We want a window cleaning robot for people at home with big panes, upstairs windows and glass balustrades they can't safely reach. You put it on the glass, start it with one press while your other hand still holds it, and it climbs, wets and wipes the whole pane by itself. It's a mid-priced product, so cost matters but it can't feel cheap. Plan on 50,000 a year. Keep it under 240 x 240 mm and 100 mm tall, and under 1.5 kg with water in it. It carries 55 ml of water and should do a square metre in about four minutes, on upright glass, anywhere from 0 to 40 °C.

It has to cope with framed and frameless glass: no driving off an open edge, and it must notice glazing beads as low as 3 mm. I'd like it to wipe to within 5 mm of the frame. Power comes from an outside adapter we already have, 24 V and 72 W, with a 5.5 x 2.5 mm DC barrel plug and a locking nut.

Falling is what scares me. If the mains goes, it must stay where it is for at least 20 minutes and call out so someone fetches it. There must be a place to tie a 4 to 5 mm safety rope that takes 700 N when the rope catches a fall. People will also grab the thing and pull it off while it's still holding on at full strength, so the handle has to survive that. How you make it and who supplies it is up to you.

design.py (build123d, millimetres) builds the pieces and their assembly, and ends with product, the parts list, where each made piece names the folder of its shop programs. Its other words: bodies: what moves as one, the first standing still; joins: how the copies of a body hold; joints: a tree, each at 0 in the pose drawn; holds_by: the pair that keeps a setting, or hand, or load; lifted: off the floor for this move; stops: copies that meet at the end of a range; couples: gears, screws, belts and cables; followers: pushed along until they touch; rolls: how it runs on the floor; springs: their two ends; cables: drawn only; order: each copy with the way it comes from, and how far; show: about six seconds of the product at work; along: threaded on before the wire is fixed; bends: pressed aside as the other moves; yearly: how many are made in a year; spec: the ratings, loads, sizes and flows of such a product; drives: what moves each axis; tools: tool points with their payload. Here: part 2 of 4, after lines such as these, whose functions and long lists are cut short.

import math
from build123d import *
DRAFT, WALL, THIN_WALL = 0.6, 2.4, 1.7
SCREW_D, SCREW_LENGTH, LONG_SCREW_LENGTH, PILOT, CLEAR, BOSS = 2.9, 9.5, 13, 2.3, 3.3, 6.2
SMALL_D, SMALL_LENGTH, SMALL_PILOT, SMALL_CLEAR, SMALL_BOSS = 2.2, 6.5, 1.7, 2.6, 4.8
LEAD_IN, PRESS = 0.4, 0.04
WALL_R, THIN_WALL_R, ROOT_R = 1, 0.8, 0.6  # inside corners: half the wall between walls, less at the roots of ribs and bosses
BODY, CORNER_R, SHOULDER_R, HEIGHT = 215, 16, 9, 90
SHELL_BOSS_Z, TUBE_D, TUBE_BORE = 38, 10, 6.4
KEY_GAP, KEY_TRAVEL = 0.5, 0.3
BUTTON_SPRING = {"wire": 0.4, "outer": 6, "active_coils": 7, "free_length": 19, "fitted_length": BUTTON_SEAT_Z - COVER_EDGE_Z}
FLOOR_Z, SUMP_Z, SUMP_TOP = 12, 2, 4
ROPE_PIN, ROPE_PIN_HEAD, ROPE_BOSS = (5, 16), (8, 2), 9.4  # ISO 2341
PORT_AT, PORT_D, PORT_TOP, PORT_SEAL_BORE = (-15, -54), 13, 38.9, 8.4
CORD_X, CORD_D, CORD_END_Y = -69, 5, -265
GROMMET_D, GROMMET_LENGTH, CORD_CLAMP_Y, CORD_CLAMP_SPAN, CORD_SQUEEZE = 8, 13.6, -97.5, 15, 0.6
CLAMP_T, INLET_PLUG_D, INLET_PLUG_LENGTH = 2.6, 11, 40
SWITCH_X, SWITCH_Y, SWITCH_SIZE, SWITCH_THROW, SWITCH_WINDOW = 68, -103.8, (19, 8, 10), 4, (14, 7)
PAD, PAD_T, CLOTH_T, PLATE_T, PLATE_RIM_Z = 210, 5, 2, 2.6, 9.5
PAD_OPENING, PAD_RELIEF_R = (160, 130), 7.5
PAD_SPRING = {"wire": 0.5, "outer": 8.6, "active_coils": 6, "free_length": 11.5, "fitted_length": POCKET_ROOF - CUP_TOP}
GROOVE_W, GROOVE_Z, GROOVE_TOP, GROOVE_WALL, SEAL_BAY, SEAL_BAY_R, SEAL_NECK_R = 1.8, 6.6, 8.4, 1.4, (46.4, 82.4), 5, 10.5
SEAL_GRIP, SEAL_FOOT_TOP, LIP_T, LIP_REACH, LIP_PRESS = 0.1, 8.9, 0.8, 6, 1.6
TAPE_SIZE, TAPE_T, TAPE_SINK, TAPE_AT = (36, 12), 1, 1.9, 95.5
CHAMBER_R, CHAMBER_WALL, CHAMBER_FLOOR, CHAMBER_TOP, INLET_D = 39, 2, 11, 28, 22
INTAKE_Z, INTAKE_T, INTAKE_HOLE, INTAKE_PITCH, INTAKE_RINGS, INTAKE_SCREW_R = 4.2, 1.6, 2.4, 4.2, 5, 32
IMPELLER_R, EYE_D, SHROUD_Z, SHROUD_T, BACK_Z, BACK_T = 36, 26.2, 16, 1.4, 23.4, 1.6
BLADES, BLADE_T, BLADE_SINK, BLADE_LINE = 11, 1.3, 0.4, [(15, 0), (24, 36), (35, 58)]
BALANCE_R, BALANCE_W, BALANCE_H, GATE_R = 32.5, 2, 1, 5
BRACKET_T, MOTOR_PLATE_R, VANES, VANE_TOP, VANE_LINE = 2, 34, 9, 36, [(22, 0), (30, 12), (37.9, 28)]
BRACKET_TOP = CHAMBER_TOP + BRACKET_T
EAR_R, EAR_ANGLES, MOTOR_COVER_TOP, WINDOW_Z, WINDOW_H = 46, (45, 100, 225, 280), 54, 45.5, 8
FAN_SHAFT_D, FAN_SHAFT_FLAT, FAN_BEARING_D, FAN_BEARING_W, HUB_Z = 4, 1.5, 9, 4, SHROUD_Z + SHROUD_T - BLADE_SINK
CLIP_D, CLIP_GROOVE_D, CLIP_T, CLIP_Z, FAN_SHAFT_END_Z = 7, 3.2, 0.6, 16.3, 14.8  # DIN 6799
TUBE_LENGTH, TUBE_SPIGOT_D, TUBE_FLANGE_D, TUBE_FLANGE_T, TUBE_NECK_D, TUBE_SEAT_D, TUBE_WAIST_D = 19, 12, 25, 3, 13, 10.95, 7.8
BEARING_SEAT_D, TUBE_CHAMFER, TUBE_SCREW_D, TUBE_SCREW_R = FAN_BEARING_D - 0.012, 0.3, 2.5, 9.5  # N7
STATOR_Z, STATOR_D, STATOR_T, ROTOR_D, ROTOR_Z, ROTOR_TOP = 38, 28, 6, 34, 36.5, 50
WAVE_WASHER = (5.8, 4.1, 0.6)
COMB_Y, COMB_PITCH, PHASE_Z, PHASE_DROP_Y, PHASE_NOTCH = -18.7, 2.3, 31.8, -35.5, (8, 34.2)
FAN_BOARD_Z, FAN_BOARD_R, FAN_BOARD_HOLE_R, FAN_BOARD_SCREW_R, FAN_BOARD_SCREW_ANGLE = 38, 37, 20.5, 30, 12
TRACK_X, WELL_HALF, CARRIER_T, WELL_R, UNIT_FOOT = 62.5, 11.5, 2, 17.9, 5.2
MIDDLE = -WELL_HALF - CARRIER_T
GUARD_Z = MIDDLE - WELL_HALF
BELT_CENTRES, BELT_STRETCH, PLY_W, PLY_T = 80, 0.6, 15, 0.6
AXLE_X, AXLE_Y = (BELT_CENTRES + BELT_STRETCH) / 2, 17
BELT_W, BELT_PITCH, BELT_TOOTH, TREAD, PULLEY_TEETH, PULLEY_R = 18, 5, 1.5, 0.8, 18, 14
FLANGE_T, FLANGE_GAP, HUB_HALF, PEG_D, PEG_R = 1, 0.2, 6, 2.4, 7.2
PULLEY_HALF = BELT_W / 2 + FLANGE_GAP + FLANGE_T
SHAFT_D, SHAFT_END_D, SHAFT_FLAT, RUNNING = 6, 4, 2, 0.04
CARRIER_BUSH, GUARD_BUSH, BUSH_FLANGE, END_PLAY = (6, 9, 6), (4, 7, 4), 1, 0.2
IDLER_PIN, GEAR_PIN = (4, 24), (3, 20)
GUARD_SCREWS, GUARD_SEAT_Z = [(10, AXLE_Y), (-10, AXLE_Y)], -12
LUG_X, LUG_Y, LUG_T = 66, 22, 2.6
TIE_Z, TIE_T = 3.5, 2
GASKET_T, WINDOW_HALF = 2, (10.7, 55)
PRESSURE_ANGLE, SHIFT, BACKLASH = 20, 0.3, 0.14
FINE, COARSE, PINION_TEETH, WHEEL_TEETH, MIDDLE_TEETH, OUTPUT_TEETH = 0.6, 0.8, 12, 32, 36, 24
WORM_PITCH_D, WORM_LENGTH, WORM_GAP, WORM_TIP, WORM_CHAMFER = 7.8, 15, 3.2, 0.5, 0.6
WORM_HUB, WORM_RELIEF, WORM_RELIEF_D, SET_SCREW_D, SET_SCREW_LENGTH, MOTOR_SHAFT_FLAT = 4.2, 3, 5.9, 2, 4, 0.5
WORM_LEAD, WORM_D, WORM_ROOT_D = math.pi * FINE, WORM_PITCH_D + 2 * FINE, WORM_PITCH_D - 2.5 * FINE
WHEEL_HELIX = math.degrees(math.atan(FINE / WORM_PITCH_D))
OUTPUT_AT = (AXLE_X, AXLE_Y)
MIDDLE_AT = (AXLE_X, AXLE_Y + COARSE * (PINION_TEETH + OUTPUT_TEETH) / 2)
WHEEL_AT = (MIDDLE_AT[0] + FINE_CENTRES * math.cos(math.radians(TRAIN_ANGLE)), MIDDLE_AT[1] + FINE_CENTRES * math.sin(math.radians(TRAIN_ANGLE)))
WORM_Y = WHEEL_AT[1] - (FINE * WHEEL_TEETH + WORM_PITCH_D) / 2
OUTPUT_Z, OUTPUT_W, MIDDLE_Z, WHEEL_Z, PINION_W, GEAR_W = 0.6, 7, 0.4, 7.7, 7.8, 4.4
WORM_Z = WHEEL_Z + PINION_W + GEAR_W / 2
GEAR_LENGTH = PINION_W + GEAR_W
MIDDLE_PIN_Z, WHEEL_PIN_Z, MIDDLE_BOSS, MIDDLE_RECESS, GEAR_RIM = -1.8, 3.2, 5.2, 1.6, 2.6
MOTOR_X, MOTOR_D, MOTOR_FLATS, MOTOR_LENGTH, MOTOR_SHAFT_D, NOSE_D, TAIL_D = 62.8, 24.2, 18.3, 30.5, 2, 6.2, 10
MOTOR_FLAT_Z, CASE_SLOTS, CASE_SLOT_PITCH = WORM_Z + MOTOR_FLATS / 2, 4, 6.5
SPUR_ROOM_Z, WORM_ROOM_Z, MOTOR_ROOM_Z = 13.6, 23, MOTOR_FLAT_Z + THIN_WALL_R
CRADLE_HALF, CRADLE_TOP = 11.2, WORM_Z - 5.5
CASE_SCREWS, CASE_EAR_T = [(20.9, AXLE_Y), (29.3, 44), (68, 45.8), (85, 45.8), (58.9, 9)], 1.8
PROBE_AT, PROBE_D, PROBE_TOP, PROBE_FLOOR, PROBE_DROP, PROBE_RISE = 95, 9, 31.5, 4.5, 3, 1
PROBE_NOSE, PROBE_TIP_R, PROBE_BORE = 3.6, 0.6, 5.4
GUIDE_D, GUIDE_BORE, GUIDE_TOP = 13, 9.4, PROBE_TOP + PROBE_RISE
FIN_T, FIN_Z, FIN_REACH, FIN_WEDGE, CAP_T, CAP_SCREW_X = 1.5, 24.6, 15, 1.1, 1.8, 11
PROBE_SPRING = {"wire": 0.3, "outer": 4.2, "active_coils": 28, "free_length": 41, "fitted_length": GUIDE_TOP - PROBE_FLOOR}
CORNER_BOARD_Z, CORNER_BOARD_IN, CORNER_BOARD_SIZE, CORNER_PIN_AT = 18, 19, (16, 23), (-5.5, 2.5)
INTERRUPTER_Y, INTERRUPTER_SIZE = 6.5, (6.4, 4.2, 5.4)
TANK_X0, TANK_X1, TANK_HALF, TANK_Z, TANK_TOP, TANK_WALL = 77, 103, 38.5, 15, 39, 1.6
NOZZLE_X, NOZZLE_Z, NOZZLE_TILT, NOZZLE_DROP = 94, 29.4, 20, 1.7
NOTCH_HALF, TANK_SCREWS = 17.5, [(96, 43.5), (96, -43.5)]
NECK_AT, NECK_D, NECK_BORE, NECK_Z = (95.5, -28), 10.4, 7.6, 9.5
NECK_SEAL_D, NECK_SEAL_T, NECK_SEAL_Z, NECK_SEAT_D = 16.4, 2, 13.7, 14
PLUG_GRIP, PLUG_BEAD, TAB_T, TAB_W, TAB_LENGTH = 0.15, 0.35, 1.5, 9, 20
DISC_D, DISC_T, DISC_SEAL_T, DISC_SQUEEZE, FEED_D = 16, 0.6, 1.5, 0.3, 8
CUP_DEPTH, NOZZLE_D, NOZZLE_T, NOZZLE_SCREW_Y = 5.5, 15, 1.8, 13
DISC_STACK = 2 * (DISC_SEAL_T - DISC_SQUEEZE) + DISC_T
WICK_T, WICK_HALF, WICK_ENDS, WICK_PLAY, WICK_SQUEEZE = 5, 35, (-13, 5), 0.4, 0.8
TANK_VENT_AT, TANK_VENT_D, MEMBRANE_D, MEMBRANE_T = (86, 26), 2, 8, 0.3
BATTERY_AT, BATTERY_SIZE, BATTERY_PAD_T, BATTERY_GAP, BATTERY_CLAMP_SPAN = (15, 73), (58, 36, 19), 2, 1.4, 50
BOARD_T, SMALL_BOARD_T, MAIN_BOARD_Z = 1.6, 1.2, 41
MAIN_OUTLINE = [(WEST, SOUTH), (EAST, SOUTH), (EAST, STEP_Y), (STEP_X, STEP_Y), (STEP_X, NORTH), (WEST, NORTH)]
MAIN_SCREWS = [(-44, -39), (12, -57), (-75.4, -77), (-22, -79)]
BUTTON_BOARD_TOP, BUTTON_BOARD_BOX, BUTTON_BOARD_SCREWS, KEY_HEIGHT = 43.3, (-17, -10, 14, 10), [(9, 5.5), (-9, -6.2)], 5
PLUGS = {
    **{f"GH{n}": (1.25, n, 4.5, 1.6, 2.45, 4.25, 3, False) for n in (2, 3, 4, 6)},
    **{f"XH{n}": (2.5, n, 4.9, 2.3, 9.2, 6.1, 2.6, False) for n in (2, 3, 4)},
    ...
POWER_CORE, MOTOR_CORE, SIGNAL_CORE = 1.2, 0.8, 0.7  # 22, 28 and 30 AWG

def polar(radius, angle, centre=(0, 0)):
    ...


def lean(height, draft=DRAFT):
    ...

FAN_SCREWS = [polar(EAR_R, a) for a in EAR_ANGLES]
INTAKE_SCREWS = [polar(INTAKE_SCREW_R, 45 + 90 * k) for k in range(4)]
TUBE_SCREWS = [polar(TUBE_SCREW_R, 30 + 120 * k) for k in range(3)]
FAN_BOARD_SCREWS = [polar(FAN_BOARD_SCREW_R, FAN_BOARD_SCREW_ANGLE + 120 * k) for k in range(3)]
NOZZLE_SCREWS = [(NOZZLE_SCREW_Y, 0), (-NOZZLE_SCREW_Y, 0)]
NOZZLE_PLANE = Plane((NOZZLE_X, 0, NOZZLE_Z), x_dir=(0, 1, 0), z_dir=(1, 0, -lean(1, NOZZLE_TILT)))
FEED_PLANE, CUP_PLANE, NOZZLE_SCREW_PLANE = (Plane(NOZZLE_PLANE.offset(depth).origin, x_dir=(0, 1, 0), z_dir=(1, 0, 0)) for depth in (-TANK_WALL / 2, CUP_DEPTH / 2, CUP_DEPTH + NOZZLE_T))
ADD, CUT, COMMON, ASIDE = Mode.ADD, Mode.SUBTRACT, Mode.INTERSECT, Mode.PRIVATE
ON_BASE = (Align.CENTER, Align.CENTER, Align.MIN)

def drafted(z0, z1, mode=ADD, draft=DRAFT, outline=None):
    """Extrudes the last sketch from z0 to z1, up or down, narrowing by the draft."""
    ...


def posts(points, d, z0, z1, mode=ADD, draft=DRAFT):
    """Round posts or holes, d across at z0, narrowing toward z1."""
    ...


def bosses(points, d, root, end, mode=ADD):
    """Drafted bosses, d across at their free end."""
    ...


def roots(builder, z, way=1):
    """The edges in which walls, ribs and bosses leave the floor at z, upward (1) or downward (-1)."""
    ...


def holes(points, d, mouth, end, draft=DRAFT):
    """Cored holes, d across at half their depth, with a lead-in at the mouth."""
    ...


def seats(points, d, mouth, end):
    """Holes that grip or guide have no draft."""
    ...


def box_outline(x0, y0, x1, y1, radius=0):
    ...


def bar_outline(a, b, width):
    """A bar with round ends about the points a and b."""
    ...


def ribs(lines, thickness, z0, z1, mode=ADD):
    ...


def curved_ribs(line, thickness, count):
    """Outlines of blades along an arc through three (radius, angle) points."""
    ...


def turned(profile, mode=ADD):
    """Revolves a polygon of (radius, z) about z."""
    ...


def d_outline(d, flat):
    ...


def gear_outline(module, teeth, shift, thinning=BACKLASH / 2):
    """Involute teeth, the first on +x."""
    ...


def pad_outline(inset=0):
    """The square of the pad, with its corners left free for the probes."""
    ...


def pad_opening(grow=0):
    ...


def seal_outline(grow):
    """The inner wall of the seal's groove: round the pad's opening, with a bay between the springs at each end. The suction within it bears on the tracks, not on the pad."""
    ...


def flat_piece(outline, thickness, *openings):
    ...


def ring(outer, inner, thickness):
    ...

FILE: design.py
def make_pad():
    """The microfibre face, sewn to its foam round both edges."""
    return flat_piece(pad_outline(), CLOTH_T, pad_opening(0.5))


def make_pad_foam():
    """Closed cells: air leaks in through the cloth only."""
    return flat_piece(pad_outline(), PAD_T - CLOTH_T, pad_opening(0.5))


def make_pad_seal():
    """A lip of 60 Shore A that flares outward, so that the outside air presses it on the chassis. It is drawn free; the floor bends its tip down, with 2.5 N in all."""
    tip = FLOOR_Z + LIP_PRESS
    slope = math.atan2(tip - SEAL_FOOT_TOP, LIP_REACH)
    with BuildPart() as seal:
        with BuildSketch(Plane.XZ.shift_origin((PAD_OPENING[0] / 2 + GROOVE_WALL, 0, 0))):
            Polygon((-SEAL_GRIP, GROOVE_Z), (GROOVE_W + SEAL_GRIP, GROOVE_Z), (GROOVE_W + SEAL_GRIP, SEAL_FOOT_TOP + (GROOVE_W + SEAL_GRIP) * math.tan(slope) - LIP_T / math.cos(slope)),
                    (LIP_REACH, tip - LIP_T / math.cos(slope)), (LIP_REACH, tip), (0, SEAL_FOOT_TOP), (-SEAL_GRIP, SEAL_FOOT_TOP - 0.5), align=None)
        sweep(path=seal_outline(0).wire())
    return seal.part


def make_tape():
    return flat_piece(box_outline(-TAPE_SIZE[0] / 2, -TAPE_SIZE[1] / 2, TAPE_SIZE[0] / 2, TAPE_SIZE[1] / 2, 2), TAPE_T)


def make_rope_pin():
    """Its head bears on z = 0."""
    (d, length), (head_d, head_h) = ROPE_PIN, ROPE_PIN_HEAD
    with BuildPart() as pin:
        turned([(0, -length), (d / 2 - 0.6, -length), (d / 2, 1 - length), (d / 2, 0), (head_d / 2, 0), (head_d / 2, head_h - 0.5), (head_d / 2 - 0.5, head_h), (0, head_h)])
    return pin.part


def make_port_seal():
    return ring(PORT_D + 1, PORT_SEAL_BORE, 3)


def make_battery_pad():
    x, y = BATTERY_SIZE[0] / 2 - 7, BATTERY_SIZE[1] / 2 - 2
    return flat_piece(box_outline(-x, -y, x, y, 2), BATTERY_PAD_T)


def spring(sizes):
    return ring(sizes["outer"], sizes["outer"] - 2 * sizes["wire"], sizes["fitted_length"])


def make_pad_spring():
    return spring(PAD_SPRING)


def make_button_spring():
    return spring(BUTTON_SPRING)


def make_probe_spring():
    return spring(PROBE_SPRING)


def clamp_bar(span, width):
    ends = [(span / 2, 0), (-span / 2, 0)]
    with BuildPart() as bar:
        drafted(0, CLAMP_T, draft=1, outline=bar_outline(*ends, width))
        posts(ends, CLEAR, 0, CLAMP_T, CUT, 0)
    return bar.part


def make_cord_clamp():
    return clamp_bar(CORD_CLAMP_SPAN, 7.4)


def make_battery_clamp():
    with BuildPart() as clamp:
        add(clamp_bar(BATTERY_CLAMP_SPAN, 9))
        drafted(0, CLAMP_T, draft=1, outline=box_outline(-14, -20, 14, 20, 3))
    return clamp.part


def make_grommet():
    """Along z from its outer face, which lies flush in the wall."""
    r, bore = GROMMET_D / 2, CORD_D / 2 + 0.05
    with BuildPart() as grommet:
        turned([(bore + 0.5, 0), (r - 0.1, 0), (r, 2.4), (r + 2, 2.4), (r + 2, 4.2), (r, 4.2), (r - 0.1, GROMMET_LENGTH), (bore + 0.1, GROMMET_LENGTH), (bore, 1)])
    return grommet.part


# Edge probes

def make_probe():
    """Stands on the glass; its fin points to +y. The nose of 45 degrees is higher than the drop, so it rides back over the pane's edge."""
    wedge_z = FIN_Z + FIN_WEDGE
    half = FIN_T / 2 - lean(PROBE_TOP - wedge_z)
    with BuildPart() as probe:
        turned([(0, 0), (PROBE_TIP_R, 0), (PROBE_D / 2 - lean(PROBE_TOP - PROBE_NOSE), PROBE_NOSE), (PROBE_D / 2, PROBE_TOP), (0, PROBE_TOP)])
        fillet(probe.edges().filter_by(GeomType.CIRCLE).group_by(Axis.Z)[0], 1.2)
        # the fin's wedge leads it into the light gap
        drafted(PROBE_TOP, wedge_z, outline=box_outline(-FIN_T / 2, 0, FIN_T / 2, FIN_REACH))
        drafted(wedge_z, FIN_Z, draft=20, outline=box_outline(-half, 0, half, FIN_REACH - FIN_T / 2 + half))
        posts([(0, 0)], PROBE_BORE, PROBE_TOP, PROBE_FLOOR, CUT)
        posts([(0, 0)], 3, PROBE_FLOOR, 2, CUT, 15)
    return probe.part


def make_probe_cap():
    with BuildPart() as cap:
        # a skirt sets it on the guide, a pin holds the spring
        posts([(0, 0)], GUIDE_D + 2.2, -1.5, CAP_T)
        posts([(0, 0)], GUIDE_D - 0.1, -1.5, 0, CUT, 0)
        drafted(-1.5, 0, CUT, 0, box_outline(-3, -GUIDE_D, GUIDE_D, GUIDE_D))
        drafted(0, CAP_T, outline=bar_outline((0, 0), (CAP_SCREW_X, 0), 6))
        posts([(0, 0)], 3.1, 0, -8, draft=2)
        posts([(CAP_SCREW_X, 0)], SMALL_CLEAR, 0, CAP_T, CUT, 0)
    return cap.part


# Tanks and sprays

def tank_outline(inset, z=TANK_TOP):
    """At the height z. The back of its notch leans, and aims the spray at the glass."""
    back, inset = NOZZLE_X + (z - NOZZLE_Z) * lean(1, NOZZLE_TILT) - inset / math.cos(math.radians(NOZZLE_TILT)), inset + lean(TANK_TOP - z)
    with BuildSketch() as outline:
        add(box_outline(TANK_X0 + inset, inset - TANK_HALF, TANK_X1 - inset, TANK_HALF - inset, 4 - inset))
        add(box_outline(back, -NOTCH_HALF - inset, BODY, NOTCH_HALF + inset, 1 + inset), mode=CUT)
        fillet([v for v in outline.vertices() if v.X > TANK_X1 - inset - 0.1 and abs(v.Y) < NOTCH_HALF + inset + 0.1], 3.6 - inset)
    return outline.sketch


def tank_form(inset):
    with BuildPart() as form:
        loft([tank_outline(inset, z).moved(Pos(0, 0, z)) for z in (TANK_Z + inset, TANK_TOP)], ruled=True)
        fillet(form.edges().group_by(Axis.Z)[0], TANK_WALL + THIN_WALL_R - inset)
    return form.part


def make_tank():
    shift = lean(CUP_DEPTH, NOZZLE_TILT) / 2
    # The atomiser's seat has a slanted floor and face, and a slot for the leads. Its walls and the screws run along x, as the mould's slide does.
    with BuildPart() as cup:
        with Locations(CUP_PLANE.location):
            posts([(0, 0)], DISC_D + 4.4, -DISC_D / 2, DISC_D / 2)
        with Locations(NOZZLE_SCREW_PLANE.location):
            ribs([NOZZLE_SCREWS], SMALL_BOSS + 0.4, -DISC_D + 5, 0)
        split(bisect_by=NOZZLE_PLANE.offset(-0.4), keep=Keep.TOP)
        split(bisect_by=NOZZLE_PLANE.offset(CUP_DEPTH), keep=Keep.BOTTOM)
        with BuildSketch(NOZZLE_PLANE):
            Circle(DISC_D / 2 + 0.35)
        with BuildSketch(NOZZLE_PLANE.offset(CUP_DEPTH)):
            with Locations((0, shift)):
                Ellipse(DISC_D / 2 + 0.6 + shift, DISC_D / 2 + 0.65, rotation=90)
        loft(ruled=True, mode=CUT)
        with Locations(NOZZLE_PLANE.location):
            ribs([((0, 0), (0, DISC_D))], 2.6, CUP_DEPTH, 0, CUT)
        with Locations(NOZZLE_SCREW_PLANE.location):
            posts(NOZZLE_SCREWS, SMALL_PILOT + 0.05, 0, -SMALL_LENGTH - 0.8, CUT)
    with BuildPart() as tank:
        add(tank_form(0))
        add(cup.part)
        # a flat seat for the neck's seal
        bosses([NECK_AT], NECK_SEAT_D, TANK_Z + TANK_WALL + THIN_WALL_R, TANK_Z)
        add(tank_form(TANK_WALL), mode=CUT)
        with BuildSketch(FEED_PLANE):
            Circle(FEED_D / 2)
        extrude(amount=FEED_D / 2, both=True, mode=CUT)
        # fill neck
        posts([NECK_AT], NECK_D, TANK_Z, NECK_Z)
        posts([NECK_AT], NECK_BORE, NECK_Z, TANK_Z + TANK_WALL, CUT)
    return tank.part


def make_tank_lid():
    with BuildPart() as wedge:
        ribs([((NOZZLE_X - 9, 0), (NOZZLE_X, 0))], 1.6, TANK_TOP, NOZZLE_Z - 0.5)
        split(bisect_by=NOZZLE_PLANE.offset(WICK_SQUEEZE - TANK_WALL - WICK_PLAY - WICK_T), keep=Keep.BOTTOM)
    with BuildPart() as lid:
        with BuildSketch(Plane.XY.offset(TANK_TOP)):
            add(tank_outline(0))
            for x, y in TANK_SCREWS:
                add(bar_outline((x, y), (x, math.copysign(TANK_HALF - 5, y)), 10))
            with Locations(*TANK_SCREWS):
                Circle(CLEAR / 2, mode=CUT)
            # air comes in here, through a membrane that holds the water back
            with Locations(TANK_VENT_AT):
                Circle(TANK_VENT_D / 2, mode=CUT)
        extrude(amount=THIN_WALL)
        # tongue for the weld, and a wedge that squeezes the wick's stem against the disc as the lid goes on
        drafted(TANK_TOP, TANK_TOP - 1.5, draft=3, outline=tank_outline(TANK_WALL + 0.1, TANK_TOP - 1.5))
        drafted(TANK_TOP, TANK_TOP - 1.5, CUT, 0, tank_outline(TANK_WALL + 1.3, TANK_TOP - 1.5))
        add(wedge.part)
    return lid.part


def make_wick():
    """Its stem points to +x and ends on the disc at x = 0; its ends reach the corners of the tank, so that it dips at every heading."""
    back = DISC_SQUEEZE - DISC_SEAL_T - TANK_WALL - WICK_PLAY
    with BuildSketch() as outline:
        add(box_outline(back - WICK_T, -WICK_HALF, back, WICK_HALF))
        add(box_outline(back, -WICK_T / 2, 0, WICK_T / 2))
        add([box_outline(WICK_ENDS[0], s * (WICK_HALF - WICK_T), WICK_ENDS[1], s * WICK_HALF) for s in (1, -1)])
        fillet(outline.vertices(), 0.6)
    return flat_piece(outline.sketch, WICK_T)


def make_membrane():
    with BuildPart() as patch:
        Cylinder(MEMBRANE_D / 2, MEMBRANE_T, align=ON_BASE)
    return patch.part


def make_atomiser_seal():
    return ring(DISC_D, FEED_D + 1, DISC_SEAL_T)


def make_neck_seal():
    return ring(NECK_SEAL_D, NECK_D, NECK_SEAL_T)


def make_nozzle():
    """Its flange bears on z = 0. Its mouth is cut on the slant, flush with the body's flank, and so are the seats of its screws."""
    back, mouth = DISC_STACK - CUP_DEPTH, 12
    flank, seat = (Plane(NOZZLE_PLANE.offset(CUP_DEPTH).location.inverse() * plane.location) for plane in (Plane.YZ.offset(BODY / 2 - 0.4), NOZZLE_SCREW_PLANE))
    slant = lean(NOZZLE_T, NOZZLE_TILT)
    with BuildPart() as nozzle:
        drafted(0, 2 * NOZZLE_T, outline=bar_outline(*NOZZLE_SCREWS, SMALL_BOSS + 1))
        split(bisect_by=seat, keep=Keep.BOTTOM)
        drafted(0, 2 * NOZZLE_T, CUT, 0, [bar_outline((x, 0.1), (x, -slant), SMALL_CLEAR).face() for x, y in NOZZLE_SCREWS])
        posts([(0, 0)], DISC_D + 4, 0, NOZZLE_T, draft=0)
        posts([(0, 0)], DISC_D + 0.3, 0, back, draft=3)
        posts([(0, 0)], NOZZLE_D, NOZZLE_T, mouth)
        turned([(0, back), (FEED_D / 2 + 0.7, back), (NOZZLE_D / 2 - 1.2, mouth), (0, mouth)], CUT)
        split(bisect_by=flank, keep=Keep.BOTTOM)
    return nozzle.part


def make_fill_cap():
    """Its flange bears on z = 0, and its bead catches inside the tank. Its tab lies flat; bent up, it peels the cap out."""
    r, neck, flange = NECK_BORE / 2, TANK_Z + TANK_WALL - NECK_Z, NECK_D / 2 + 0.5
    with BuildPart() as cap:
        turned([(0, -TAB_T), (flange, -TAB_T), (flange, 0), (r + PLUG_GRIP, 0), (r + PLUG_GRIP, neck + 0.1), (r + PLUG_BEAD, neck + 0.5), (r + PLUG_BEAD, neck + 0.8),
                (r - 0.5, neck + 2.2), (r - 1.2, neck + 2.2), (r - 1.3, 0), (0, 0)])
        drafted(-TAB_T, 0, draft=0, outline=bar_outline((0, 0), (0, TAB_LENGTH - TAB_W / 2), TAB_W))
        ribs([((-2, y), (2, y)) for y in (TAB_LENGTH - 3, TAB_LENGTH - 6)], 1.4, -TAB_T, -TAB_T - 0.8)
    return cap.part


# Fan

def make_intake_plate():
    with BuildPart() as plate:
        with BuildSketch():
            Circle(CHAMBER_R - 0.4)
            for k in range(INTAKE_RINGS):
                with Locations(*[polar((k + 2) * INTAKE_PITCH, 90 * q + 90 * (j + 0.5) / (k + 2)) for q in range(4) for j in range(k + 2)]):
                    Circle(INTAKE_HOLE / 2, mode=CUT)
            with Locations(*INTAKE_SCREWS):
                Circle(SMALL_CLEAR / 2, mode=CUT)
        extrude(amount=INTAKE_T)
        ribs([(polar(CHAMBER_R - 2, a), polar(CHAMBER_R - 2, a + 180)) for a in (0, 90)], 1.3, 0, SUMP_Z - INTAKE_Z)
    return plate.part


def balancing_rim(z, way):
    """Welded and on a mandrel, the impeller is balanced in two planes to G6.3 by milling these rims; the cuts differ from one to the next and aren't drawn"""
    turned([(BALANCE_R + s * (BALANCE_W / 2 - 0.1 * h), z + way * h * BALANCE_H) for s, h in ((-1, 0), (1, 0), (1, 1), (-1, 1))][::way])


def make_impeller():
    """Its blades lean back: it turns clockwise, seen from the handle. A light press centres it, the flat drives it, and a clip keeps it on the shaft."""
    with BuildPart() as impeller:
        posts([(0, 0)], 2 * (IMPELLER_R + THIN_WALL_R), BACK_Z, BACK_Z + BACK_T, draft=0)
        drafted(BACK_Z, SHROUD_Z + SHROUD_T - BLADE_SINK, outline=curved_ribs(BLADE_LINE, BLADE_T, BLADES))
        # the blades' roots are rounded, and run out at the rim
        fillet(roots(impeller, BACK_Z, -1), THIN_WALL_R)
        posts([(0, 0)], 2 * IMPELLER_R, SHROUD_Z, CHAMBER_TOP, COMMON, 0)
        balancing_rim(BACK_Z + BACK_T, 1)
        turned([(0, HUB_Z), (3.6, HUB_Z), (3.9, BACK_Z - 1.2), (5, BACK_Z), (4, BACK_Z + BACK_T), (3.9, CHAMBER_TOP - 0.6), (2.8, CHAMBER_TOP - 0.6), (2.8, CHAMBER_TOP), (0, CHAMBER_TOP)])
        # three ribs carry the gates, outside the clip
        ribs([(polar(3, 120 * k), polar(GATE_R, 120 * k)) for k in range(3)], 1.9, BACK_Z, HUB_Z)
        drafted(HUB_Z, CHAMBER_TOP, CUT, 0, d_outline(FAN_SHAFT_D - PRESS / 2, FAN_SHAFT_FLAT))
        posts([(0, 0)], FAN_SHAFT_D - PRESS / 2, BACK_Z + BACK_T, CHAMBER_TOP, CUT, 0)
    return impeller.part


def make_impeller_shroud():
    r, top = EYE_D / 2, SHROUD_Z + SHROUD_T
    with BuildPart() as shroud:
        turned([(r, SHROUD_Z - 2.2), (r + 1.3, SHROUD_Z - 2.2), (r + 1.4, SHROUD_Z), (IMPELLER_R + 0.5, SHROUD_Z), (IMPELLER_R + 0.5, top), (r + 0.8, top), (r, top - 0.8)])
        balancing_rim(SHROUD_Z, -1)
        # grooves set the blades for the weld
        drafted(top - BLADE_SINK, top, CUT, 0, curved_ribs(BLADE_LINE, BLADE_T, BLADES))
    return shroud.part


def fan_ears(z0, z1):
    drafted(z0, z1, draft=0, outline=[bar_outline(polar(CHAMBER_R - 2, a), polar(EAR_R, a), 8).face() for a in EAR_ANGLES])
    posts(FAN_SCREWS, CLEAR, z0, z1, CUT, 0)


def make_fan_bracket():
    """Glass-filled, so that the motor on its plate runs well below its critical speed."""
    with BuildPart() as bracket:
        fan_ears(CHAMBER_TOP, BRACKET_TOP)
        posts([(0, 0)], 2 * (CHAMBER_R + CHAMBER_WALL), CHAMBER_TOP, BRACKET_TOP, draft=0)
        # registers for the chamber below and the cover above
        posts([(0, 0)], 2 * CHAMBER_R - 0.2, CHAMBER_TOP, CHAMBER_TOP - 1.6, draft=4)
        posts([(0, 0)], 2 * CHAMBER_R - 0.2, BRACKET_TOP, BRACKET_TOP + 1.6, draft=4)
        posts([(0, 0)], 2 * CHAMBER_R - 2.8, BRACKET_TOP + 1.6, CHAMBER_TOP - 1.6, CUT)
        # motor plate, carried by the guide vanes
        posts([(0, 0)], 2 * MOTOR_PLATE_R, CHAMBER_TOP, BRACKET_TOP, draft=0)
        drafted(CHAMBER_TOP, VANE_TOP, draft=1, outline=curved_ribs(VANE_LINE, 1.6, VANES))
        # this comb grips the three phase wires, and holds them down clear of the rotor
        ribs([((-1.6 * COMB_PITCH, COMB_Y), (1.6 * COMB_PITCH, COMB_Y))], 1.6, BRACKET_TOP, PHASE_Z + 1.6)
        drafted(PHASE_Z - POWER_CORE / 2, PHASE_Z + 1.6, CUT, 0, [box_outline(k * COMB_PITCH - POWER_CORE / 2, COMB_Y - 1, k * COMB_PITCH + POWER_CORE / 2, COMB_Y + 1).face() for k in (-1, 0, 1)])
        bosses(FAN_BOARD_SCREWS, SMALL_BOSS, BRACKET_TOP, FAN_BOARD_Z)
        holes(FAN_BOARD_SCREWS, SMALL_PILOT, FAN_BOARD_Z, BRACKET_TOP)
        seats([(0, 0)], TUBE_SPIGOT_D + 0.15, BRACKET_TOP, CHAMBER_TOP)
        posts(TUBE_SCREWS, TUBE_SCREW_D + 0.4, CHAMBER_TOP, BRACKET_TOP, CUT, 0)
    return bracket.part


def motor_cover_form(inset):
    with BuildPart() as form:
        posts([(0, 0)], 2 * (CHAMBER_R + CHAMBER_WALL - inset), BRACKET_TOP, MOTOR_COVER_TOP - inset, draft=1)
        fillet(form.edges().group_by(Axis.Z)[-1], 3.5 - inset)
    return form.part


def make_motor_cover():
    with BuildPart() as cover:
        fan_ears(BRACKET_TOP, BRACKET_TOP + BRACKET_T)
        add(motor_cover_form(0))
        add(motor_cover_form(CHAMBER_WALL), mode=CUT)
        # three windows on each side toward the track motors, and one for the plug
        with BuildSketch(Plane.XZ):
            with Locations((0, WINDOW_Z)):
                with GridLocations(13, 1, 3, 1):
                    RectangleRounded(11, WINDOW_H, 1.5)
        extrude(amount=EAR_R, both=True, mode=CUT)
        with BuildSketch(Plane.YZ):
            with Locations((0, FAN_BOARD_Z + BOARD_T + 3.2)):
                RectangleRounded(14, WINDOW_H, 1)
        extrude(amount=-EAR_R, mode=CUT)
    return cover.part


def bearing_tube_profile():
    """(radius, z) along the outside, from the spigot's end."""
    flange_top, shoulder = BRACKET_T + TUBE_FLANGE_T, STATOR_Z - CHAMBER_TOP
    return [(TUBE_SPIGOT_D / 2 - LEAD_IN, 0), (TUBE_SPIGOT_D / 2, LEAD_IN), (TUBE_SPIGOT_D / 2, BRACKET_T), (TUBE_FLANGE_D / 2, BRACKET_T), (TUBE_FLANGE_D / 2, flange_top),
            (TUBE_NECK_D / 2, flange_top), (TUBE_NECK_D / 2, shoulder), (TUBE_SEAT_D / 2, shoulder), (TUBE_SEAT_D / 2, TUBE_LENGTH - TUBE_CHAMFER), (TUBE_SEAT_D / 2 - TUBE_CHAMFER, TUBE_LENGTH)]


def make_bearing_tube():
    with BuildPart() as tube:
        turned([(0, 0), *bearing_tube_profile(), (0, TUBE_LENGTH)])
        posts([(0, 0)], TUBE_WAIST_D, 0, TUBE_LENGTH, CUT, 0)
        for mouth, way in ((0, 1), (TUBE_LENGTH, -1)):
            posts([(0, 0)], BEARING_SEAT_D, mouth, mouth + way * FAN_BEARING_W, CUT, 0)
            posts([(0, 0)], BEARING_SEAT_D + 2 * TUBE_CHAMFER, mouth, mouth + way * TUBE_CHAMFER, CUT, 45)
        posts(TUBE_SCREWS, TUBE_SCREW_D, BRACKET_T, BRACKET_T + TUBE_FLANGE_T, CUT, 0)
    return tube.part


def make_fan_stator():
    with BuildPart() as stator:
        with BuildSketch(Plane.XY.offset(STATOR_Z)):
            Circle(STATOR_D / 2)
            Circle(STATOR_D / 2 - 1.2, mode=CUT)
            with PolarLocations(STATOR_D / 2, 9, 20):
                Rectangle(4, 1.8, mode=CUT)
            with PolarLocations(10, 9):
                Rectangle(6.5, 2.4)
            Circle(7.4)
            Circle(5.5, mode=CUT)
        extrude(amount=STATOR_T)
        for k in range(9):
            with BuildSketch(Plane.YZ.rotated((0, 0, 40 * k)).offset(8)):
                with Locations((0, STATOR_Z + STATOR_T / 2)):
                    RectangleRounded(5.2, STATOR_T + 4, 2)
            extrude(amount=4.3)
    return stator.part


def make_fan_rotor():
    r, gap, hub = ROTOR_D / 2, STATOR_D / 2 + 0.4, CHAMBER_TOP + TUBE_LENGTH + WAVE_WASHER[2]
    with BuildPart() as rotor:
        turned([(0, FAN_SHAFT_END_Z), (FAN_SHAFT_D / 2 - LEAD_IN, FAN_SHAFT_END_Z), (FAN_SHAFT_D / 2, FAN_SHAFT_END_Z + LEAD_IN), (FAN_SHAFT_D / 2, CLIP_Z), (CLIP_GROOVE_D / 2, CLIP_Z),
                (CLIP_GROOVE_D / 2, CLIP_Z + CLIP_T + 0.05), (FAN_SHAFT_D / 2, CLIP_Z + CLIP_T + 0.05), (FAN_SHAFT_D / 2, hub), (2.8, hub), (2.8, ROTOR_TOP - 1.2), (r - 1, ROTOR_TOP - 1.2),
                (r - 1, STATOR_Z + STATOR_T + 0.5), (gap, STATOR_Z + STATOR_T + 0.5), (gap, STATOR_Z - 0.5), (r - 1, STATOR_Z - 0.5), (r - 1, ROTOR_Z), (r, ROTOR_Z), (r, ROTOR_TOP - 1), (r - 1, ROTOR_TOP), (0, ROTOR_TOP)])
        posts([polar(10, 60 * k) for k in range(6)], 6, ROTOR_TOP - 1.2, ROTOR_TOP, CUT, 0)
        drafted(FAN_SHAFT_END_Z, BACK_Z + BACK_T, CUT, 0, box_outline(FAN_SHAFT_FLAT, -3, 3, 3))
    return rotor.part


def make_fan_clip():
    with BuildPart() as clip:
        add(ring(CLIP_D, CLIP_GROOVE_D, CLIP_T))
        drafted(0, CLIP_T, CUT, 0, box_outline(0, -1.35, CLIP_D, 1.35))
    return clip.part


def make_wave_washer():
    """Between the rotor's hub and the upper inner ring, it preloads both bearings. Drawn flat, at its fitted height"""
    return ring(*WAVE_WASHER)


def make_bearing_inner_ring():
    return ring(5.6, FAN_SHAFT_D, FAN_BEARING_W)


def make_bearing_outer_ring():
    with BuildPart() as outer:
        add(ring(FAN_BEARING_D, 5.7, FAN_BEARING_W))
        for face, way in ((0, 1), (FAN_BEARING_W, -1)):
            posts([(0, 0)], 7.6, face, face + way * 0.3, CUT, 0)
    return outer.part


# Track units

def well_outline(grow, foot=UNIT_FOOT):
    """The belt's well from the side: round over the pulleys, open toward the glass."""
    r = WELL_R + grow
    with BuildSketch() as outline:
        add(box_outline(-AXLE_X - r, foot, AXLE_X + r, AXLE_Y + r))
        fillet(outline.vertices().group_by(Axis.Y)[-1], r)
    return outline.sketch

def case_rooms(grow):
    """Outline and depth of the rooms for the spur gears, the worm and the motor."""
    with BuildSketch() as middle:
        with Locations(MIDDLE_AT):
            Circle(FINE * MIDDLE_TEETH / 2 + 1.3 + grow)
    wheel_r = FINE * WHEEL_TEETH / 2 + 1.5 + grow
    with BuildSketch() as worm:
        add(box_outline(AXLE_X - 5 - grow, WORM_Y - WORM_D / 2 - 0.9 - grow, WHEEL_AT[0] + wheel_r, WHEEL_AT[1] + wheel_r))
        fillet(worm.vertices().group_by(Axis.Y)[-1], wheel_r)
        fillet(worm.vertices().group_by(Axis.Y)[0], 2 + grow)
    half = MOTOR_D / 2 + 0.6 + grow
    return [(bar_outline(OUTPUT_AT, MIDDLE_AT, COARSE * OUTPUT_TEETH + 2.4 + 2 * grow), SPUR_ROOM_Z + grow), (middle.sketch, SPUR_ROOM_Z + grow), (worm.sketch, WORM_ROOM_Z + grow),
            (box_outline(MOTOR_X - 0.4 - grow, WORM_Y - half, MOTOR_X + MOTOR_LENGTH + 0.4 + grow, WORM_Y + half, 1.3 + grow), MOTOR_ROOM_Z + grow)]


def case_ears():
    roots = [OUTPUT_AT, (AXLE_X, 38), *[(x, WORM_Y) for x, y in CASE_SCREWS[2:]]]
    return [bar_outline(point, root, 5.8) for point, root in zip(CASE_SCREWS, roots)]


def make_carrier():
    back, hub = -CARRIER_T, MIDDLE + HUB_HALF + END_PLAY
    with BuildPart() as hood:
        drafted(back, GUARD_Z, outline=well_outline(2))
        drafted(GUARD_Z, back, CUT, outline=well_outline(0.25, 0))
        # two of the three lugs for the chassis
        drafted(back, MIDDLE - 5.5, outline=[box_outline(s * (AXLE_X + WELL_R), LUG_Y, s * (LUG_X + 5), LUG_Y + LUG_T).face() for s in (1, -1)])
        fillet([edge for edge in hood.edges(Select.NEW) if abs(edge.tangent_at().Z) > 0.9], WALL_R)
    # two cradles set the motor to the worm wheel's pin, and its flat keeps it from turning
    with BuildPart() as cradles:
        ribs([[(MOTOR_X + x, WORM_Y + s * CRADLE_HALF) for s in (1, -1)] for x in (5, MOTOR_LENGTH - 5)], 1.6, 0, CRADLE_TOP)
        with BuildSketch(Plane.YZ.offset(MOTOR_X)):
            with Locations((WORM_Y, WORM_Z)):
                Circle(MOTOR_D / 2)
                Rectangle(MOTOR_D, MOTOR_FLATS, mode=COMMON)
        extrude(amount=MOTOR_LENGTH, mode=CUT)
    with BuildPart() as carrier:
        # the hood, the skid behind the belt and the axles' bosses blend into the plate, which then gets its outline
        drafted(back, 0, draft=0, outline=box_outline(-BODY / 2, 0, BODY / 2, BODY / 2))
        add(hood.part)
        ribs([((-21, UNIT_FOOT + 1), (21, UNIT_FOOT + 1))], 2, back, MIDDLE - BELT_W / 2)
        bosses([OUTPUT_AT], CARRIER_BUSH[1] + 4, back, hub + BUSH_FLANGE)
        bosses([(-AXLE_X, AXLE_Y)], IDLER_PIN[0] + 4, back, hub)
        fillet(roots(carrier, back, -1), THIN_WALL_R)
        with BuildSketch(Plane.XY.offset(GUARD_Z)):
            add([well_outline(2), *case_ears(), *[outline for outline, depth in case_rooms(THIN_WALL)]])
            add(box_outline(-LUG_X - 5, LUG_Y - 2, -AXLE_X, LUG_Y + LUG_T + 4, 2))
            add(box_outline(AXLE_X, 15, MOTOR_X + 3, WORM_Y))
            add(box_outline(-BODY, 0, BODY, UNIT_FOOT), mode=CUT)
        extrude(amount=-GUARD_Z, mode=COMMON)
        add(cradles.part)
        bosses([WHEEL_AT], 6, 0, WHEEL_Z - END_PLAY)
        fillet(roots(carrier, 0), ROOT_R)
        # the lugs' holes, and the third lug
        with BuildSketch(Plane.XZ):
            with Locations((LUG_X, MIDDLE), (-LUG_X, MIDDLE)):
                Circle(CLEAR / 2)
        extrude(amount=-(LUG_Y + LUG_T + 1), mode=CUT)
        drafted(0, 2 * TIE_Z, outline=box_outline(-4.5, LUG_Y, 4.5, LUG_Y + TIE_T))
        with BuildSketch(Plane.XZ.offset(1 - LUG_Y)):
            with Locations((0, TIE_Z)):
                Circle(SMALL_CLEAR / 2)
        extrude(amount=-TIE_T - 2, mode=CUT)
        ribs([((x, UNIT_FOOT + 1), (x, y - 2)) for x, y in GUARD_SCREWS], 1.5, back, GUARD_SEAT_Z + 1)
        bosses(GUARD_SCREWS, BOSS, back, GUARD_SEAT_Z)
        holes(GUARD_SCREWS, PILOT, GUARD_SEAT_Z, back)
        # seats of the bush and the pins
        seats([OUTPUT_AT], CARRIER_BUSH[1] - 0.08, hub + BUSH_FLANGE, 0)
        seats([(-AXLE_X, AXLE_Y)], IDLER_PIN[0] - PRESS, hub, MIDDLE + IDLER_PIN[1] / 2)
        posts([MIDDLE_AT], 6, back, back - 0.8, draft=20)
        posts([MIDDLE_AT], MIDDLE_BOSS, 0, MIDDLE_Z + MIDDLE_RECESS - END_PLAY)
        seats([MIDDLE_AT], GEAR_PIN[0] - PRESS, MIDDLE_Z + MIDDLE_RECESS - END_PLAY, MIDDLE_PIN_Z)
        seats([WHEEL_AT], GEAR_PIN[0] - PRESS, WHEEL_Z - END_PLAY, WHEEL_PIN_Z)
        posts([WHEEL_AT], 2.8, back, WHEEL_PIN_Z - 1.5, CUT)
        bosses(CASE_SCREWS, SMALL_BOSS, back, -6.4)
        holes(CASE_SCREWS, SMALL_PILOT, 0, -5.4)
    return carrier.part


def make_guard():
    hub = MIDDLE - HUB_HALF - END_PLAY
    with BuildPart() as guard:
        drafted(GUARD_Z, GUARD_Z + 1.5, draft=3, outline=well_outline(0.15, UNIT_FOOT + 0.5))
        drafted(GUARD_Z, GUARD_Z + 1.5, CUT, 0, well_outline(-1.1, 0))
        drafted(GUARD_Z - CARRIER_T, GUARD_Z, draft=0, outline=well_outline(1.8))
        bosses([OUTPUT_AT], GUARD_BUSH[1] + 4, GUARD_Z, hub - BUSH_FLANGE)
        seats([OUTPUT_AT], GUARD_BUSH[1] - 0.08, hub - BUSH_FLANGE, GUARD_Z - 0.2)
        bosses([(-AXLE_X, AXLE_Y)], IDLER_PIN[0] + 4, GUARD_Z, hub)
        holes([(-AXLE_X, AXLE_Y)], IDLER_PIN[0] + 0.14, hub, GUARD_Z - 0.8)
        bosses(GUARD_SCREWS, TUBE_D, GUARD_Z, GUARD_SEAT_Z)
        posts(GUARD_SCREWS, TUBE_BORE + 0.3, GUARD_Z - CARRIER_T, GUARD_SEAT_Z - WALL, CUT)
        posts(GUARD_SCREWS, CLEAR, GUARD_SEAT_Z - WALL, GUARD_SEAT_Z, CUT, 0)
    return guard.part


def motor_slots():
    """The slots in the case's end walls that take the motor's two bearing bosses."""
    with BuildPart() as slots:
        for x, d in ((MOTOR_X - 2.6, NOSE_D), (MOTOR_X + MOTOR_LENGTH - 0.5, TAIL_D)):
            with BuildSketch(Plane.YZ.offset(x)):
                with BuildLine():
                    r = d / 2 + 0.1
                    Polyline((WORM_Y - r, WORM_Z), (WORM_Y - r - lean(WORM_Z, 3.2), 0), (WORM_Y + r + lean(WORM_Z, 3.2), 0), (WORM_Y + r, WORM_Z))
                    ThreePointArc((WORM_Y - r, WORM_Z), (WORM_Y, WORM_Z + r), (WORM_Y + r, WORM_Z))
                make_face()
            extrude(amount=3.2 if d == NOSE_D else 4.4)
    return slots.part


def case_form(grow):
    """The rooms with rounded roofs, so that the wall keeps its thickness round the corners."""
    with BuildPart() as form:
        for outline, depth in case_rooms(grow):
            with BuildPart(mode=ASIDE) as room:
                drafted(0, depth, outline=outline)
                fillet(room.edges().group_by(Axis.Z)[-1], THIN_WALL_R + grow)
            add(room.part)
            # outside, a higher room blends into the lower ones
            if grow and depth > SPUR_ROOM_Z + grow:
                fillet([edge for edge in form.edges(Select.NEW) if edge.center().Z > 0.1], THIN_WALL_R)
    return form.part


def make_motor_case():
    motor_middle = MOTOR_X + MOTOR_LENGTH / 2
    with BuildPart() as case:
        add(case_form(THIN_WALL))
        drafted(0, CASE_EAR_T, draft=0, outline=[ear.face() for ear in case_ears()])
        add(case_form(0), mode=CUT)
        # two ribs hold the motor's flat down in the cradles
        ribs([[(motor_middle + k * CASE_SLOT_PITCH, WORM_Y + s * 7) for s in (1, -1)] for k in (1, -1)], 1.4, MOTOR_ROOM_Z, MOTOR_FLAT_Z)
        add(motor_slots(), mode=CUT)
        for at, gear_z, pin_z in ((MIDDLE_AT, MIDDLE_Z, MIDDLE_PIN_Z), (WHEEL_AT, WHEEL_Z, WHEEL_PIN_Z)):
            end = gear_z + GEAR_LENGTH + END_PLAY
            bosses([at], 6, WORM_ROOM_Z, end)
            holes([at], GEAR_PIN[0] + 0.16, end, max(pin_z + GEAR_PIN[1] + 0.3, WORM_ROOM_Z))
        # this rib keeps the drive shaft and the output gear in their places
        ribs([((AXLE_X, AXLE_Y - 4), (AXLE_X, AXLE_Y + 0.5))], THIN_WALL, SPUR_ROOM_Z, SHAFT_ENDS[1] + END_PLAY)
        posts(CASE_SCREWS, SMALL_CLEAR, 0, CASE_EAR_T, CUT, 0)
        # the exhaust reaches the motor through these slots
        with BuildSketch(Plane.XY.offset(MOTOR_ROOM_Z)):
            with Locations((motor_middle, WORM_Y)):
                with GridLocations(CASE_SLOT_PITCH, 1, CASE_SLOTS, 1):
                    SlotOverall(17, 3.5, rotation=90)
        extrude(amount=THIN_WALL, mode=CUT)
    return case.part


def make_track_gasket():
    x, y = WINDOW_HALF[0] + 3, AXLE_X + WELL_R + 2.6
    return flat_piece(box_outline(-x, -y, x, y, 2), GASKET_T, box_outline(-WINDOW_HALF[0], -WINDOW_HALF[1], WINDOW_HALF[0], WINDOW_HALF[1], 1))


def belt_places():
    """One place a pitch along the belt's inside, with +y pointing outward."""
    count, step, end = round(BELT_CENTRES / BELT_PITCH), 360 / PULLEY_TEETH, BELT_CENTRES / 2
    half = [Pos(k * BELT_PITCH - end, PULLEY_R) for k in range(count)] + [Pos(end, 0) * Rot(0, 0, -k * step) * Pos(0, PULLEY_R) for k in range(PULLEY_TEETH // 2)]
    return half + [Rot(0, 0, 180) * place for place in half]


def make_belt_ply():
    """It lies on the pitch line and takes the pull; the silicone passes through its weave into the teeth."""
    with BuildPart() as ply:
        with BuildSketch():
            SlotCenterToCenter(BELT_CENTRES, 2 * (PULLEY_R + PLY_T))
            SlotCenterToCenter(BELT_CENTRES, 2 * PULLEY_R, mode=CUT)
        extrude(amount=PLY_W / 2, both=True)
    return ply.part


def make_belt():
    """Drawn as moulded. The axles stand further apart and stretch it by 0.5%, to 12 N; the hood runs closer than its teeth are high, so that they can't jump."""
    with BuildPart() as belt:
        with BuildSketch():
            SlotCenterToCenter(BELT_CENTRES, 2 * AXLE_Y)
            SlotCenterToCenter(BELT_CENTRES, 2 * PULLEY_R, mode=CUT)
            with Locations(*belt_places()):
                Polygon((-0.7, -BELT_TOOTH), (0.7, -BELT_TOOTH), (1.15, -0.4), (1.15, 0.3), (-1.15, 0.3), (-1.15, -0.4), align=None)
            with Locations(*[place * Pos(0, AXLE_Y - PULLEY_R) for place in belt_places()]):
                Rectangle(1.2, 2 * TREAD, mode=CUT)
        extrude(amount=BELT_W / 2, both=True)
        add(make_belt_ply(), mode=CUT)
    return belt.part


def pulley(hub_d):
    """One of two like halves that meet at z = 0, so that the belt runs between two flanges. The chamfer leads it into the taut belt."""
    start, web = FLANGE_T - PULLEY_HALF, -THIN_WALL
    with BuildPart() as wheel:
        posts([(0, 0)], 2 * (PULLEY_R + lean(start) / 2), start, 0)
        chamfer(wheel.edges().group_by(Axis.Z)[-1], 0.7)
        with BuildSketch():
            with PolarLocations(PULLEY_R, PULLEY_TEETH, 180 / PULLEY_TEETH):
                Polygon((-BELT_TOOTH - 0.3, -0.95), (0.6, -1.75), (0.6, 1.75), (-BELT_TOOTH - 0.3, 0.95), align=None)
        drafted(0, start, CUT)
        posts([(0, 0)], 2 * (AXLE_Y - TREAD), -PULLEY_HALF, start, draft=0)
        posts([(0, 0)], 21, -PULLEY_HALF, web, CUT)
        posts([(0, 0)], hub_d, web, -HUB_HALF)
    return wheel.part


def make_drive_pulley():
    with BuildPart() as wheel:
        add(pulley(SHAFT_D + 4))
        drafted(-HUB_HALF, 0, CUT, 0, d_outline(SHAFT_D + 0.1, SHAFT_FLAT + 0.05))
        for face, way in ((-HUB_HALF, 1), (0, -1)):
            posts([(0, 0)], SHAFT_D + 0.1 + 2 * LEAD_IN, face, face + way * LEAD_IN, CUT, 45)
    return wheel.part


def make_idler():
    """The peg of each half enters the hole of the other."""
    with BuildPart() as wheel:
        add(pulley(IDLER_PIN[0] + 4))
        seats([(0, 0)], IDLER_PIN[0] + 0.2, -HUB_HALF, 0)
        posts([(0, 0)], IDLER_PIN[0] + 0.2 + 2 * LEAD_IN, 0, -LEAD_IN, CUT, 45)
        posts([(0, PEG_R)], PEG_D, 0, THIN_WALL, draft=2)
        seats([(0, -PEG_R)], PEG_D + 0.15, 0, -THIN_WALL)
    return wheel.part


SHAFT_ENDS = (MIDDLE - HUB_HALF - GUARD_BUSH[2], OUTPUT_Z + OUTPUT_W + 0.2)
SHAFT_FLATS = [(MIDDLE - HUB_HALF, MIDDLE + HUB_HALF), (OUTPUT_Z, SHAFT_ENDS[1])]


def drive_shaft_profile():
    """(radius, z) from the guard's end to the gear's."""
    (low, high), step, r, end_r = SHAFT_ENDS, MIDDLE - HUB_HALF, (SHAFT_D - RUNNING) / 2, (SHAFT_END_D - RUNNING) / 2
    return [(end_r - LEAD_IN, low), (end_r, low + LEAD_IN), (end_r, step), (r - LEAD_IN, step), (r, step + LEAD_IN), (r, high - LEAD_IN), (r - LEAD_IN, high)]


def make_drive_shaft():
    with BuildPart() as shaft:
        turned([(0, SHAFT_ENDS[0]), *drive_shaft_profile(), (0, SHAFT_ENDS[1])])
        for z0, z1 in SHAFT_FLATS:
            drafted(z0, z1, CUT, 0, box_outline(SHAFT_FLAT, -SHAFT_D, SHAFT_D, SHAFT_D))
    return shaft.part


def make_output_gear():
    with BuildPart() as gear:
        extrude(gear_outline(COARSE, OUTPUT_TEETH, -SHIFT), OUTPUT_W)
        for face, way in ((0, 1), (OUTPUT_W, -1)):
            posts([(0, 0)], 13.4, face, face + way * 2.3, CUT, 3)
            posts([(0, 0)], SHAFT_D + 3.8, face + way * 2.3, face, draft=3)
        drafted(0, OUTPUT_W, CUT, 0, d_outline(SHAFT_D + 0.1, SHAFT_FLAT + 0.05))
        posts([(0, 0)], SHAFT_D + 0.1 + 2 * LEAD_IN, 0, LEAD_IN, CUT, 45)
    return gear.part


def cluster_gear(pinion_module, teeth, shift, recess=0, twist=0, thinning=BACKLASH / 2):
    """A pinion with a wheel of the fine module on top, whose teeth turn by twist across its width."""
    wheel = gear_outline(FINE, teeth, shift, thinning)
    with BuildPart() as gear:
        extrude(gear_outline(pinion_module, PINION_TEETH, SHIFT), PINION_W)
        if twist:
            loft([wheel.moved(Location((0, 0, z), (0, 0, s * twist / 2))) for z, s in ((PINION_W, -1), (GEAR_LENGTH, 1))], ruled=True)
        else:
            extrude(wheel.moved(Pos(0, 0, PINION_W)), GEAR_W)
        posts([(0, 0)], FINE * teeth - 2 * GEAR_RIM, GEAR_LENGTH, GEAR_LENGTH - 2.4, CUT, 3)
        posts([(0, 0)], 6.6, GEAR_LENGTH - 2.4, GEAR_LENGTH, draft=3)
        if recess:
            posts([(0, 0)], MIDDLE_BOSS + 0.6, 0, recess, CUT, 2)
        seats([(0, 0)], GEAR_PIN[0] + 0.16, recess, GEAR_LENGTH)
    return gear.part


def make_middle_gear():
    return cluster_gear(COARSE, MIDDLE_TEETH, -SHIFT, MIDDLE_RECESS)


def make_worm_wheel():
    """Its teeth are helical and right-handed, at the worm's lead angle. The backlash, 0.1, comes off the worm's thread."""
    return cluster_gear(FINE, WHEEL_TEETH, 0, twist=math.degrees(lean(GEAR_W, WHEEL_HELIX) / (FINE * WHEEL_TEETH / 2)), thinning=0)


def make_worm():
    """One start, right-handed; its lead angle of 4.4 degrees holds the robot with the motor off. A set screw in its hub bears on the shaft's flat."""
    root, r, start = WORM_ROOT_D / 2, WORM_D / 2, WORM_HUB + WORM_RELIEF
    flare = lean(r + 0.1 - root, PRESSURE_ANGLE)
    with BuildPart() as groove:
        with BuildSketch(Plane.XZ):
            Polygon((root, -WORM_TIP / 2), (r + 0.1, -WORM_TIP / 2 - flare), (r + 0.1, WORM_TIP / 2 + flare), (root, WORM_TIP / 2), align=None)
        with BuildLine():
            Helix(WORM_LEAD, WORM_LEAD, root)
        sweep(is_frenet=True)
    with BuildPart() as worm:
        with Locations((0, 0, start)):
            Cylinder(r, WORM_LENGTH - start, rotation=(0, 0, 90), align=ON_BASE)
        chamfer(worm.edges().filter_by(GeomType.CIRCLE), WORM_CHAMFER)
        for k in range(int(start / WORM_LEAD) - 1, math.ceil(WORM_LENGTH / WORM_LEAD) + 1):
            add(groove.part.moved(Pos(0, 0, k * WORM_LEAD)), mode=CUT, clean=False)
        turned([(0, 0), (r - LEAD_IN, 0), (r, LEAD_IN), (r, WORM_HUB), (WORM_RELIEF_D / 2, WORM_HUB), (WORM_RELIEF_D / 2, start), (0, start)])
        posts([(0, 0)], MOTOR_SHAFT_D, 0, WORM_LENGTH, CUT, 0)
        posts([(0, 0)], MOTOR_SHAFT_D + 2 * LEAD_IN, 0, LEAD_IN, CUT, 45)
        with BuildSketch(Plane.YZ.offset(r)):
            with Locations((0, WORM_HUB / 2)):
                Circle(SET_SCREW_D / 2)
        extrude(amount=0.2 - r, mode=CUT)
    return worm.part


def make_set_screw():
    with BuildPart() as screw:
        r = SET_SCREW_D / 2
        turned([(0, 0), (r, 0), (r, 0.25 - SET_SCREW_LENGTH), (r - 0.25, -SET_SCREW_LENGTH), (0, -SET_SCREW_LENGTH)])
        with BuildSketch():
            RegularPolygon(0.45, 6, major_radius=False)
        extrude(amount=-1.2, mode=CUT)
    return screw.part


def make_track_motor():
    """Flat-sided 280 size can; the shaft points to +z from the front face."""
    with BuildPart() as motor:
        with BuildSketch():
            Circle(MOTOR_D / 2)
            Rectangle(MOTOR_D, MOTOR_FLATS, mode=COMMON)
        extrude(amount=-MOTOR_LENGTH)
        fillet(motor.edges().group_by(Axis.Z)[-1], 1)
        posts([(0, 0)], NOSE_D, 0, 1.8, draft=0)
        posts([(0, 0)], TAIL_D, -MOTOR_LENGTH, -MOTOR_LENGTH - 2.6, draft=0)
        posts([(0, 0)], MOTOR_SHAFT_D + 0.06, 2, -MOTOR_LENGTH - 3, CUT, 0)
    return motor.part


def make_track_motor_shaft():
    """With the encoder's magnet behind, and a flat under the worm."""
    back, front = -MOTOR_LENGTH - 5, WORM_GAP + WORM_LENGTH - 1
    with BuildPart() as shaft:
        posts([(0, 0)], MOTOR_SHAFT_D - 0.01, back, front, draft=0)
        drafted(WORM_GAP, front, CUT, 0, box_outline(MOTOR_SHAFT_FLAT, -2, 2, 2))
        posts([(0, 0)], 9, back, back - 2.5, draft=0)
    return shaft.part


ENCODER_PLUG = (16.8, 0, -MOTOR_LENGTH + 3.4)


def make_track_encoder():
    """Hall board on the motor's tail, with the six-pin plug of motor and encoder."""
    face = -MOTOR_LENGTH - 2.6
    with BuildPart() as encoder:
        drafted(face, face - 1.2, draft=0, outline=box_outline(-9, -8, 19, 8, 2))
        posts([(0, 0)], 4, face, face - 1.2, CUT, 0)
        with Locations((0, 0, face - 1.2)):
            with PolarLocations(6.4, 2, 135, 180):
                Box(1.6, 4, 3.2, align=(Align.CENTER, Align.CENTER, Align.MAX))
        drafted(face, ENCODER_PLUG[2], draft=0, outline=box_outline(ENCODER_PLUG[0] - 2, -5.4, ENCODER_PLUG[0] + 2, 5.4))
    return encoder.part


def flanged_bush(bore, outer, length):
    """The flange's outer face lies at z = 0."""
    with BuildPart() as bush:
        turned([(bore / 2 + 0.3, 0), (outer / 2 + 1, 0), (outer / 2 + 1, BUSH_FLANGE), (outer / 2, BUSH_FLANGE), (outer / 2, length - 0.3), (outer / 2 - 0.3, length), (bore / 2, length), (bore / 2, 0.3)])
    return bush.part


def dowel(d, length):
    with BuildPart() as pin:
        Cylinder(d / 2, length, align=ON_BASE)
        chamfer(pin.edges().filter_by(GeomType.CIRCLE), d / 10)
    return pin.part


# Boards and bought parts

def board(outline, thickness, holes_at, hole_d):
    with BuildPart() as piece:
        with BuildSketch():
            add(outline)
            with Locations(*holes_at):
                Circle(hole_d / 2, mode=CUT)
        extrude(amount=thickness)
    return piece.part


def make_main_board():
    with BuildSketch() as outline:
        Polygon(*MAIN_OUTLINE, align=None)
        fillet(outline.vertices(), 1.5)
    return board(outline.sketch, BOARD_T, MAIN_SCREWS, 3.2)


def make_fan_board():
    with BuildSketch() as outline:
        Circle(FAN_BOARD_R)
        Circle(FAN_BOARD_HOLE_R, mode=CUT)
        add(box_outline(-PHASE_NOTCH[0] / 2, -PHASE_NOTCH[1], PHASE_NOTCH[0] / 2, -BODY, 1), mode=CUT)
    return board(outline.sketch, BOARD_T, FAN_BOARD_SCREWS, 2.5)


def make_button_board():
    return board(box_outline(*BUTTON_BOARD_BOX, 1.5), SMALL_BOARD_T, BUTTON_BOARD_SCREWS, 2.5)


def make_corner_board():
    x, y = (size / 2 for size in CORNER_BOARD_SIZE)
    with BuildPart() as piece:
        add(board(box_outline(-x, -y, x, y, 1.5), SMALL_BOARD_T, [(0, 0)], 2.5))
        posts([CORNER_PIN_AT], 2.1, 0, SMALL_BOARD_T, CUT, 0)
    return piece.part


def connector(kind):
    """A side entry opens to -y."""
    # a JST socket and its keyed plug, drawn as one
    pitch, pins, margin, back, mouth, height, out, top_entry = PLUGS[kind]
    half = ((pins - 1) * pitch + margin) / 2
    with BuildPart() as pair:
        drafted(0, height, draft=0, outline=box_outline(-half, -mouth, half, back))
        if top_entry:
            drafted(height, height + out, draft=0, outline=box_outline(0.9 - half, 0.7 - mouth, half - 0.9, back - 0.7))
        else:
            drafted(0.7, height - 0.7, draft=0, outline=box_outline(0.9 - half, -mouth - out, half - 0.9, -mouth))
            drafted(height - 0.7, height, draft=0, outline=box_outline(-pitch / 2, -mouth - out / 2, pitch / 2, -mouth))
    return pair.part


def make_interrupter():
    with BuildPart() as sensor:
        Box(*INTERRUPTER_SIZE, align=ON_BASE)
        drafted(1.6, INTERRUPTER_SIZE[2], CUT, 0, box_outline(-1.5, -3, 1.5, 3))
    return sensor.part


def make_key_switch():
    with BuildPart() as switch:
        Box(6, 6, 3.5, align=ON_BASE)
        posts([(0, 0)], 3.6, 3.5, 2 - KEY_TRAVEL, CUT, 0)
    return switch.part


def make_key_plunger():
    with BuildPart() as plunger:
        posts([(0, 0)], 3.5, 2, KEY_HEIGHT, draft=0)
    return plunger.part


def make_master_switch():
    """Its face lies at y = 0; it is drawn on."""
    with BuildPart() as switch:
        Box(*SWITCH_SIZE, align=(Align.CENTER, Align.MIN, Align.CENTER))
        Box(4 + SWITCH_THROW, 3, 4.1, align=(Align.CENTER, Align.MIN, Align.CENTER), mode=CUT)
        with Locations((1, SWITCH_SIZE[1], 0), (-1, SWITCH_SIZE[1], 0)):
            Box(0.6, 3, 2, align=(Align.CENTER, Align.MIN, Align.CENTER))
    return switch.part


def make_master_switch_knob():
    with BuildPart() as knob:
        with Locations((SWITCH_THROW / 2, 3, 0)):
            Box(4, 6.5, 4, align=(Align.CENTER, Align.MAX, Align.CENTER))
    return knob.part
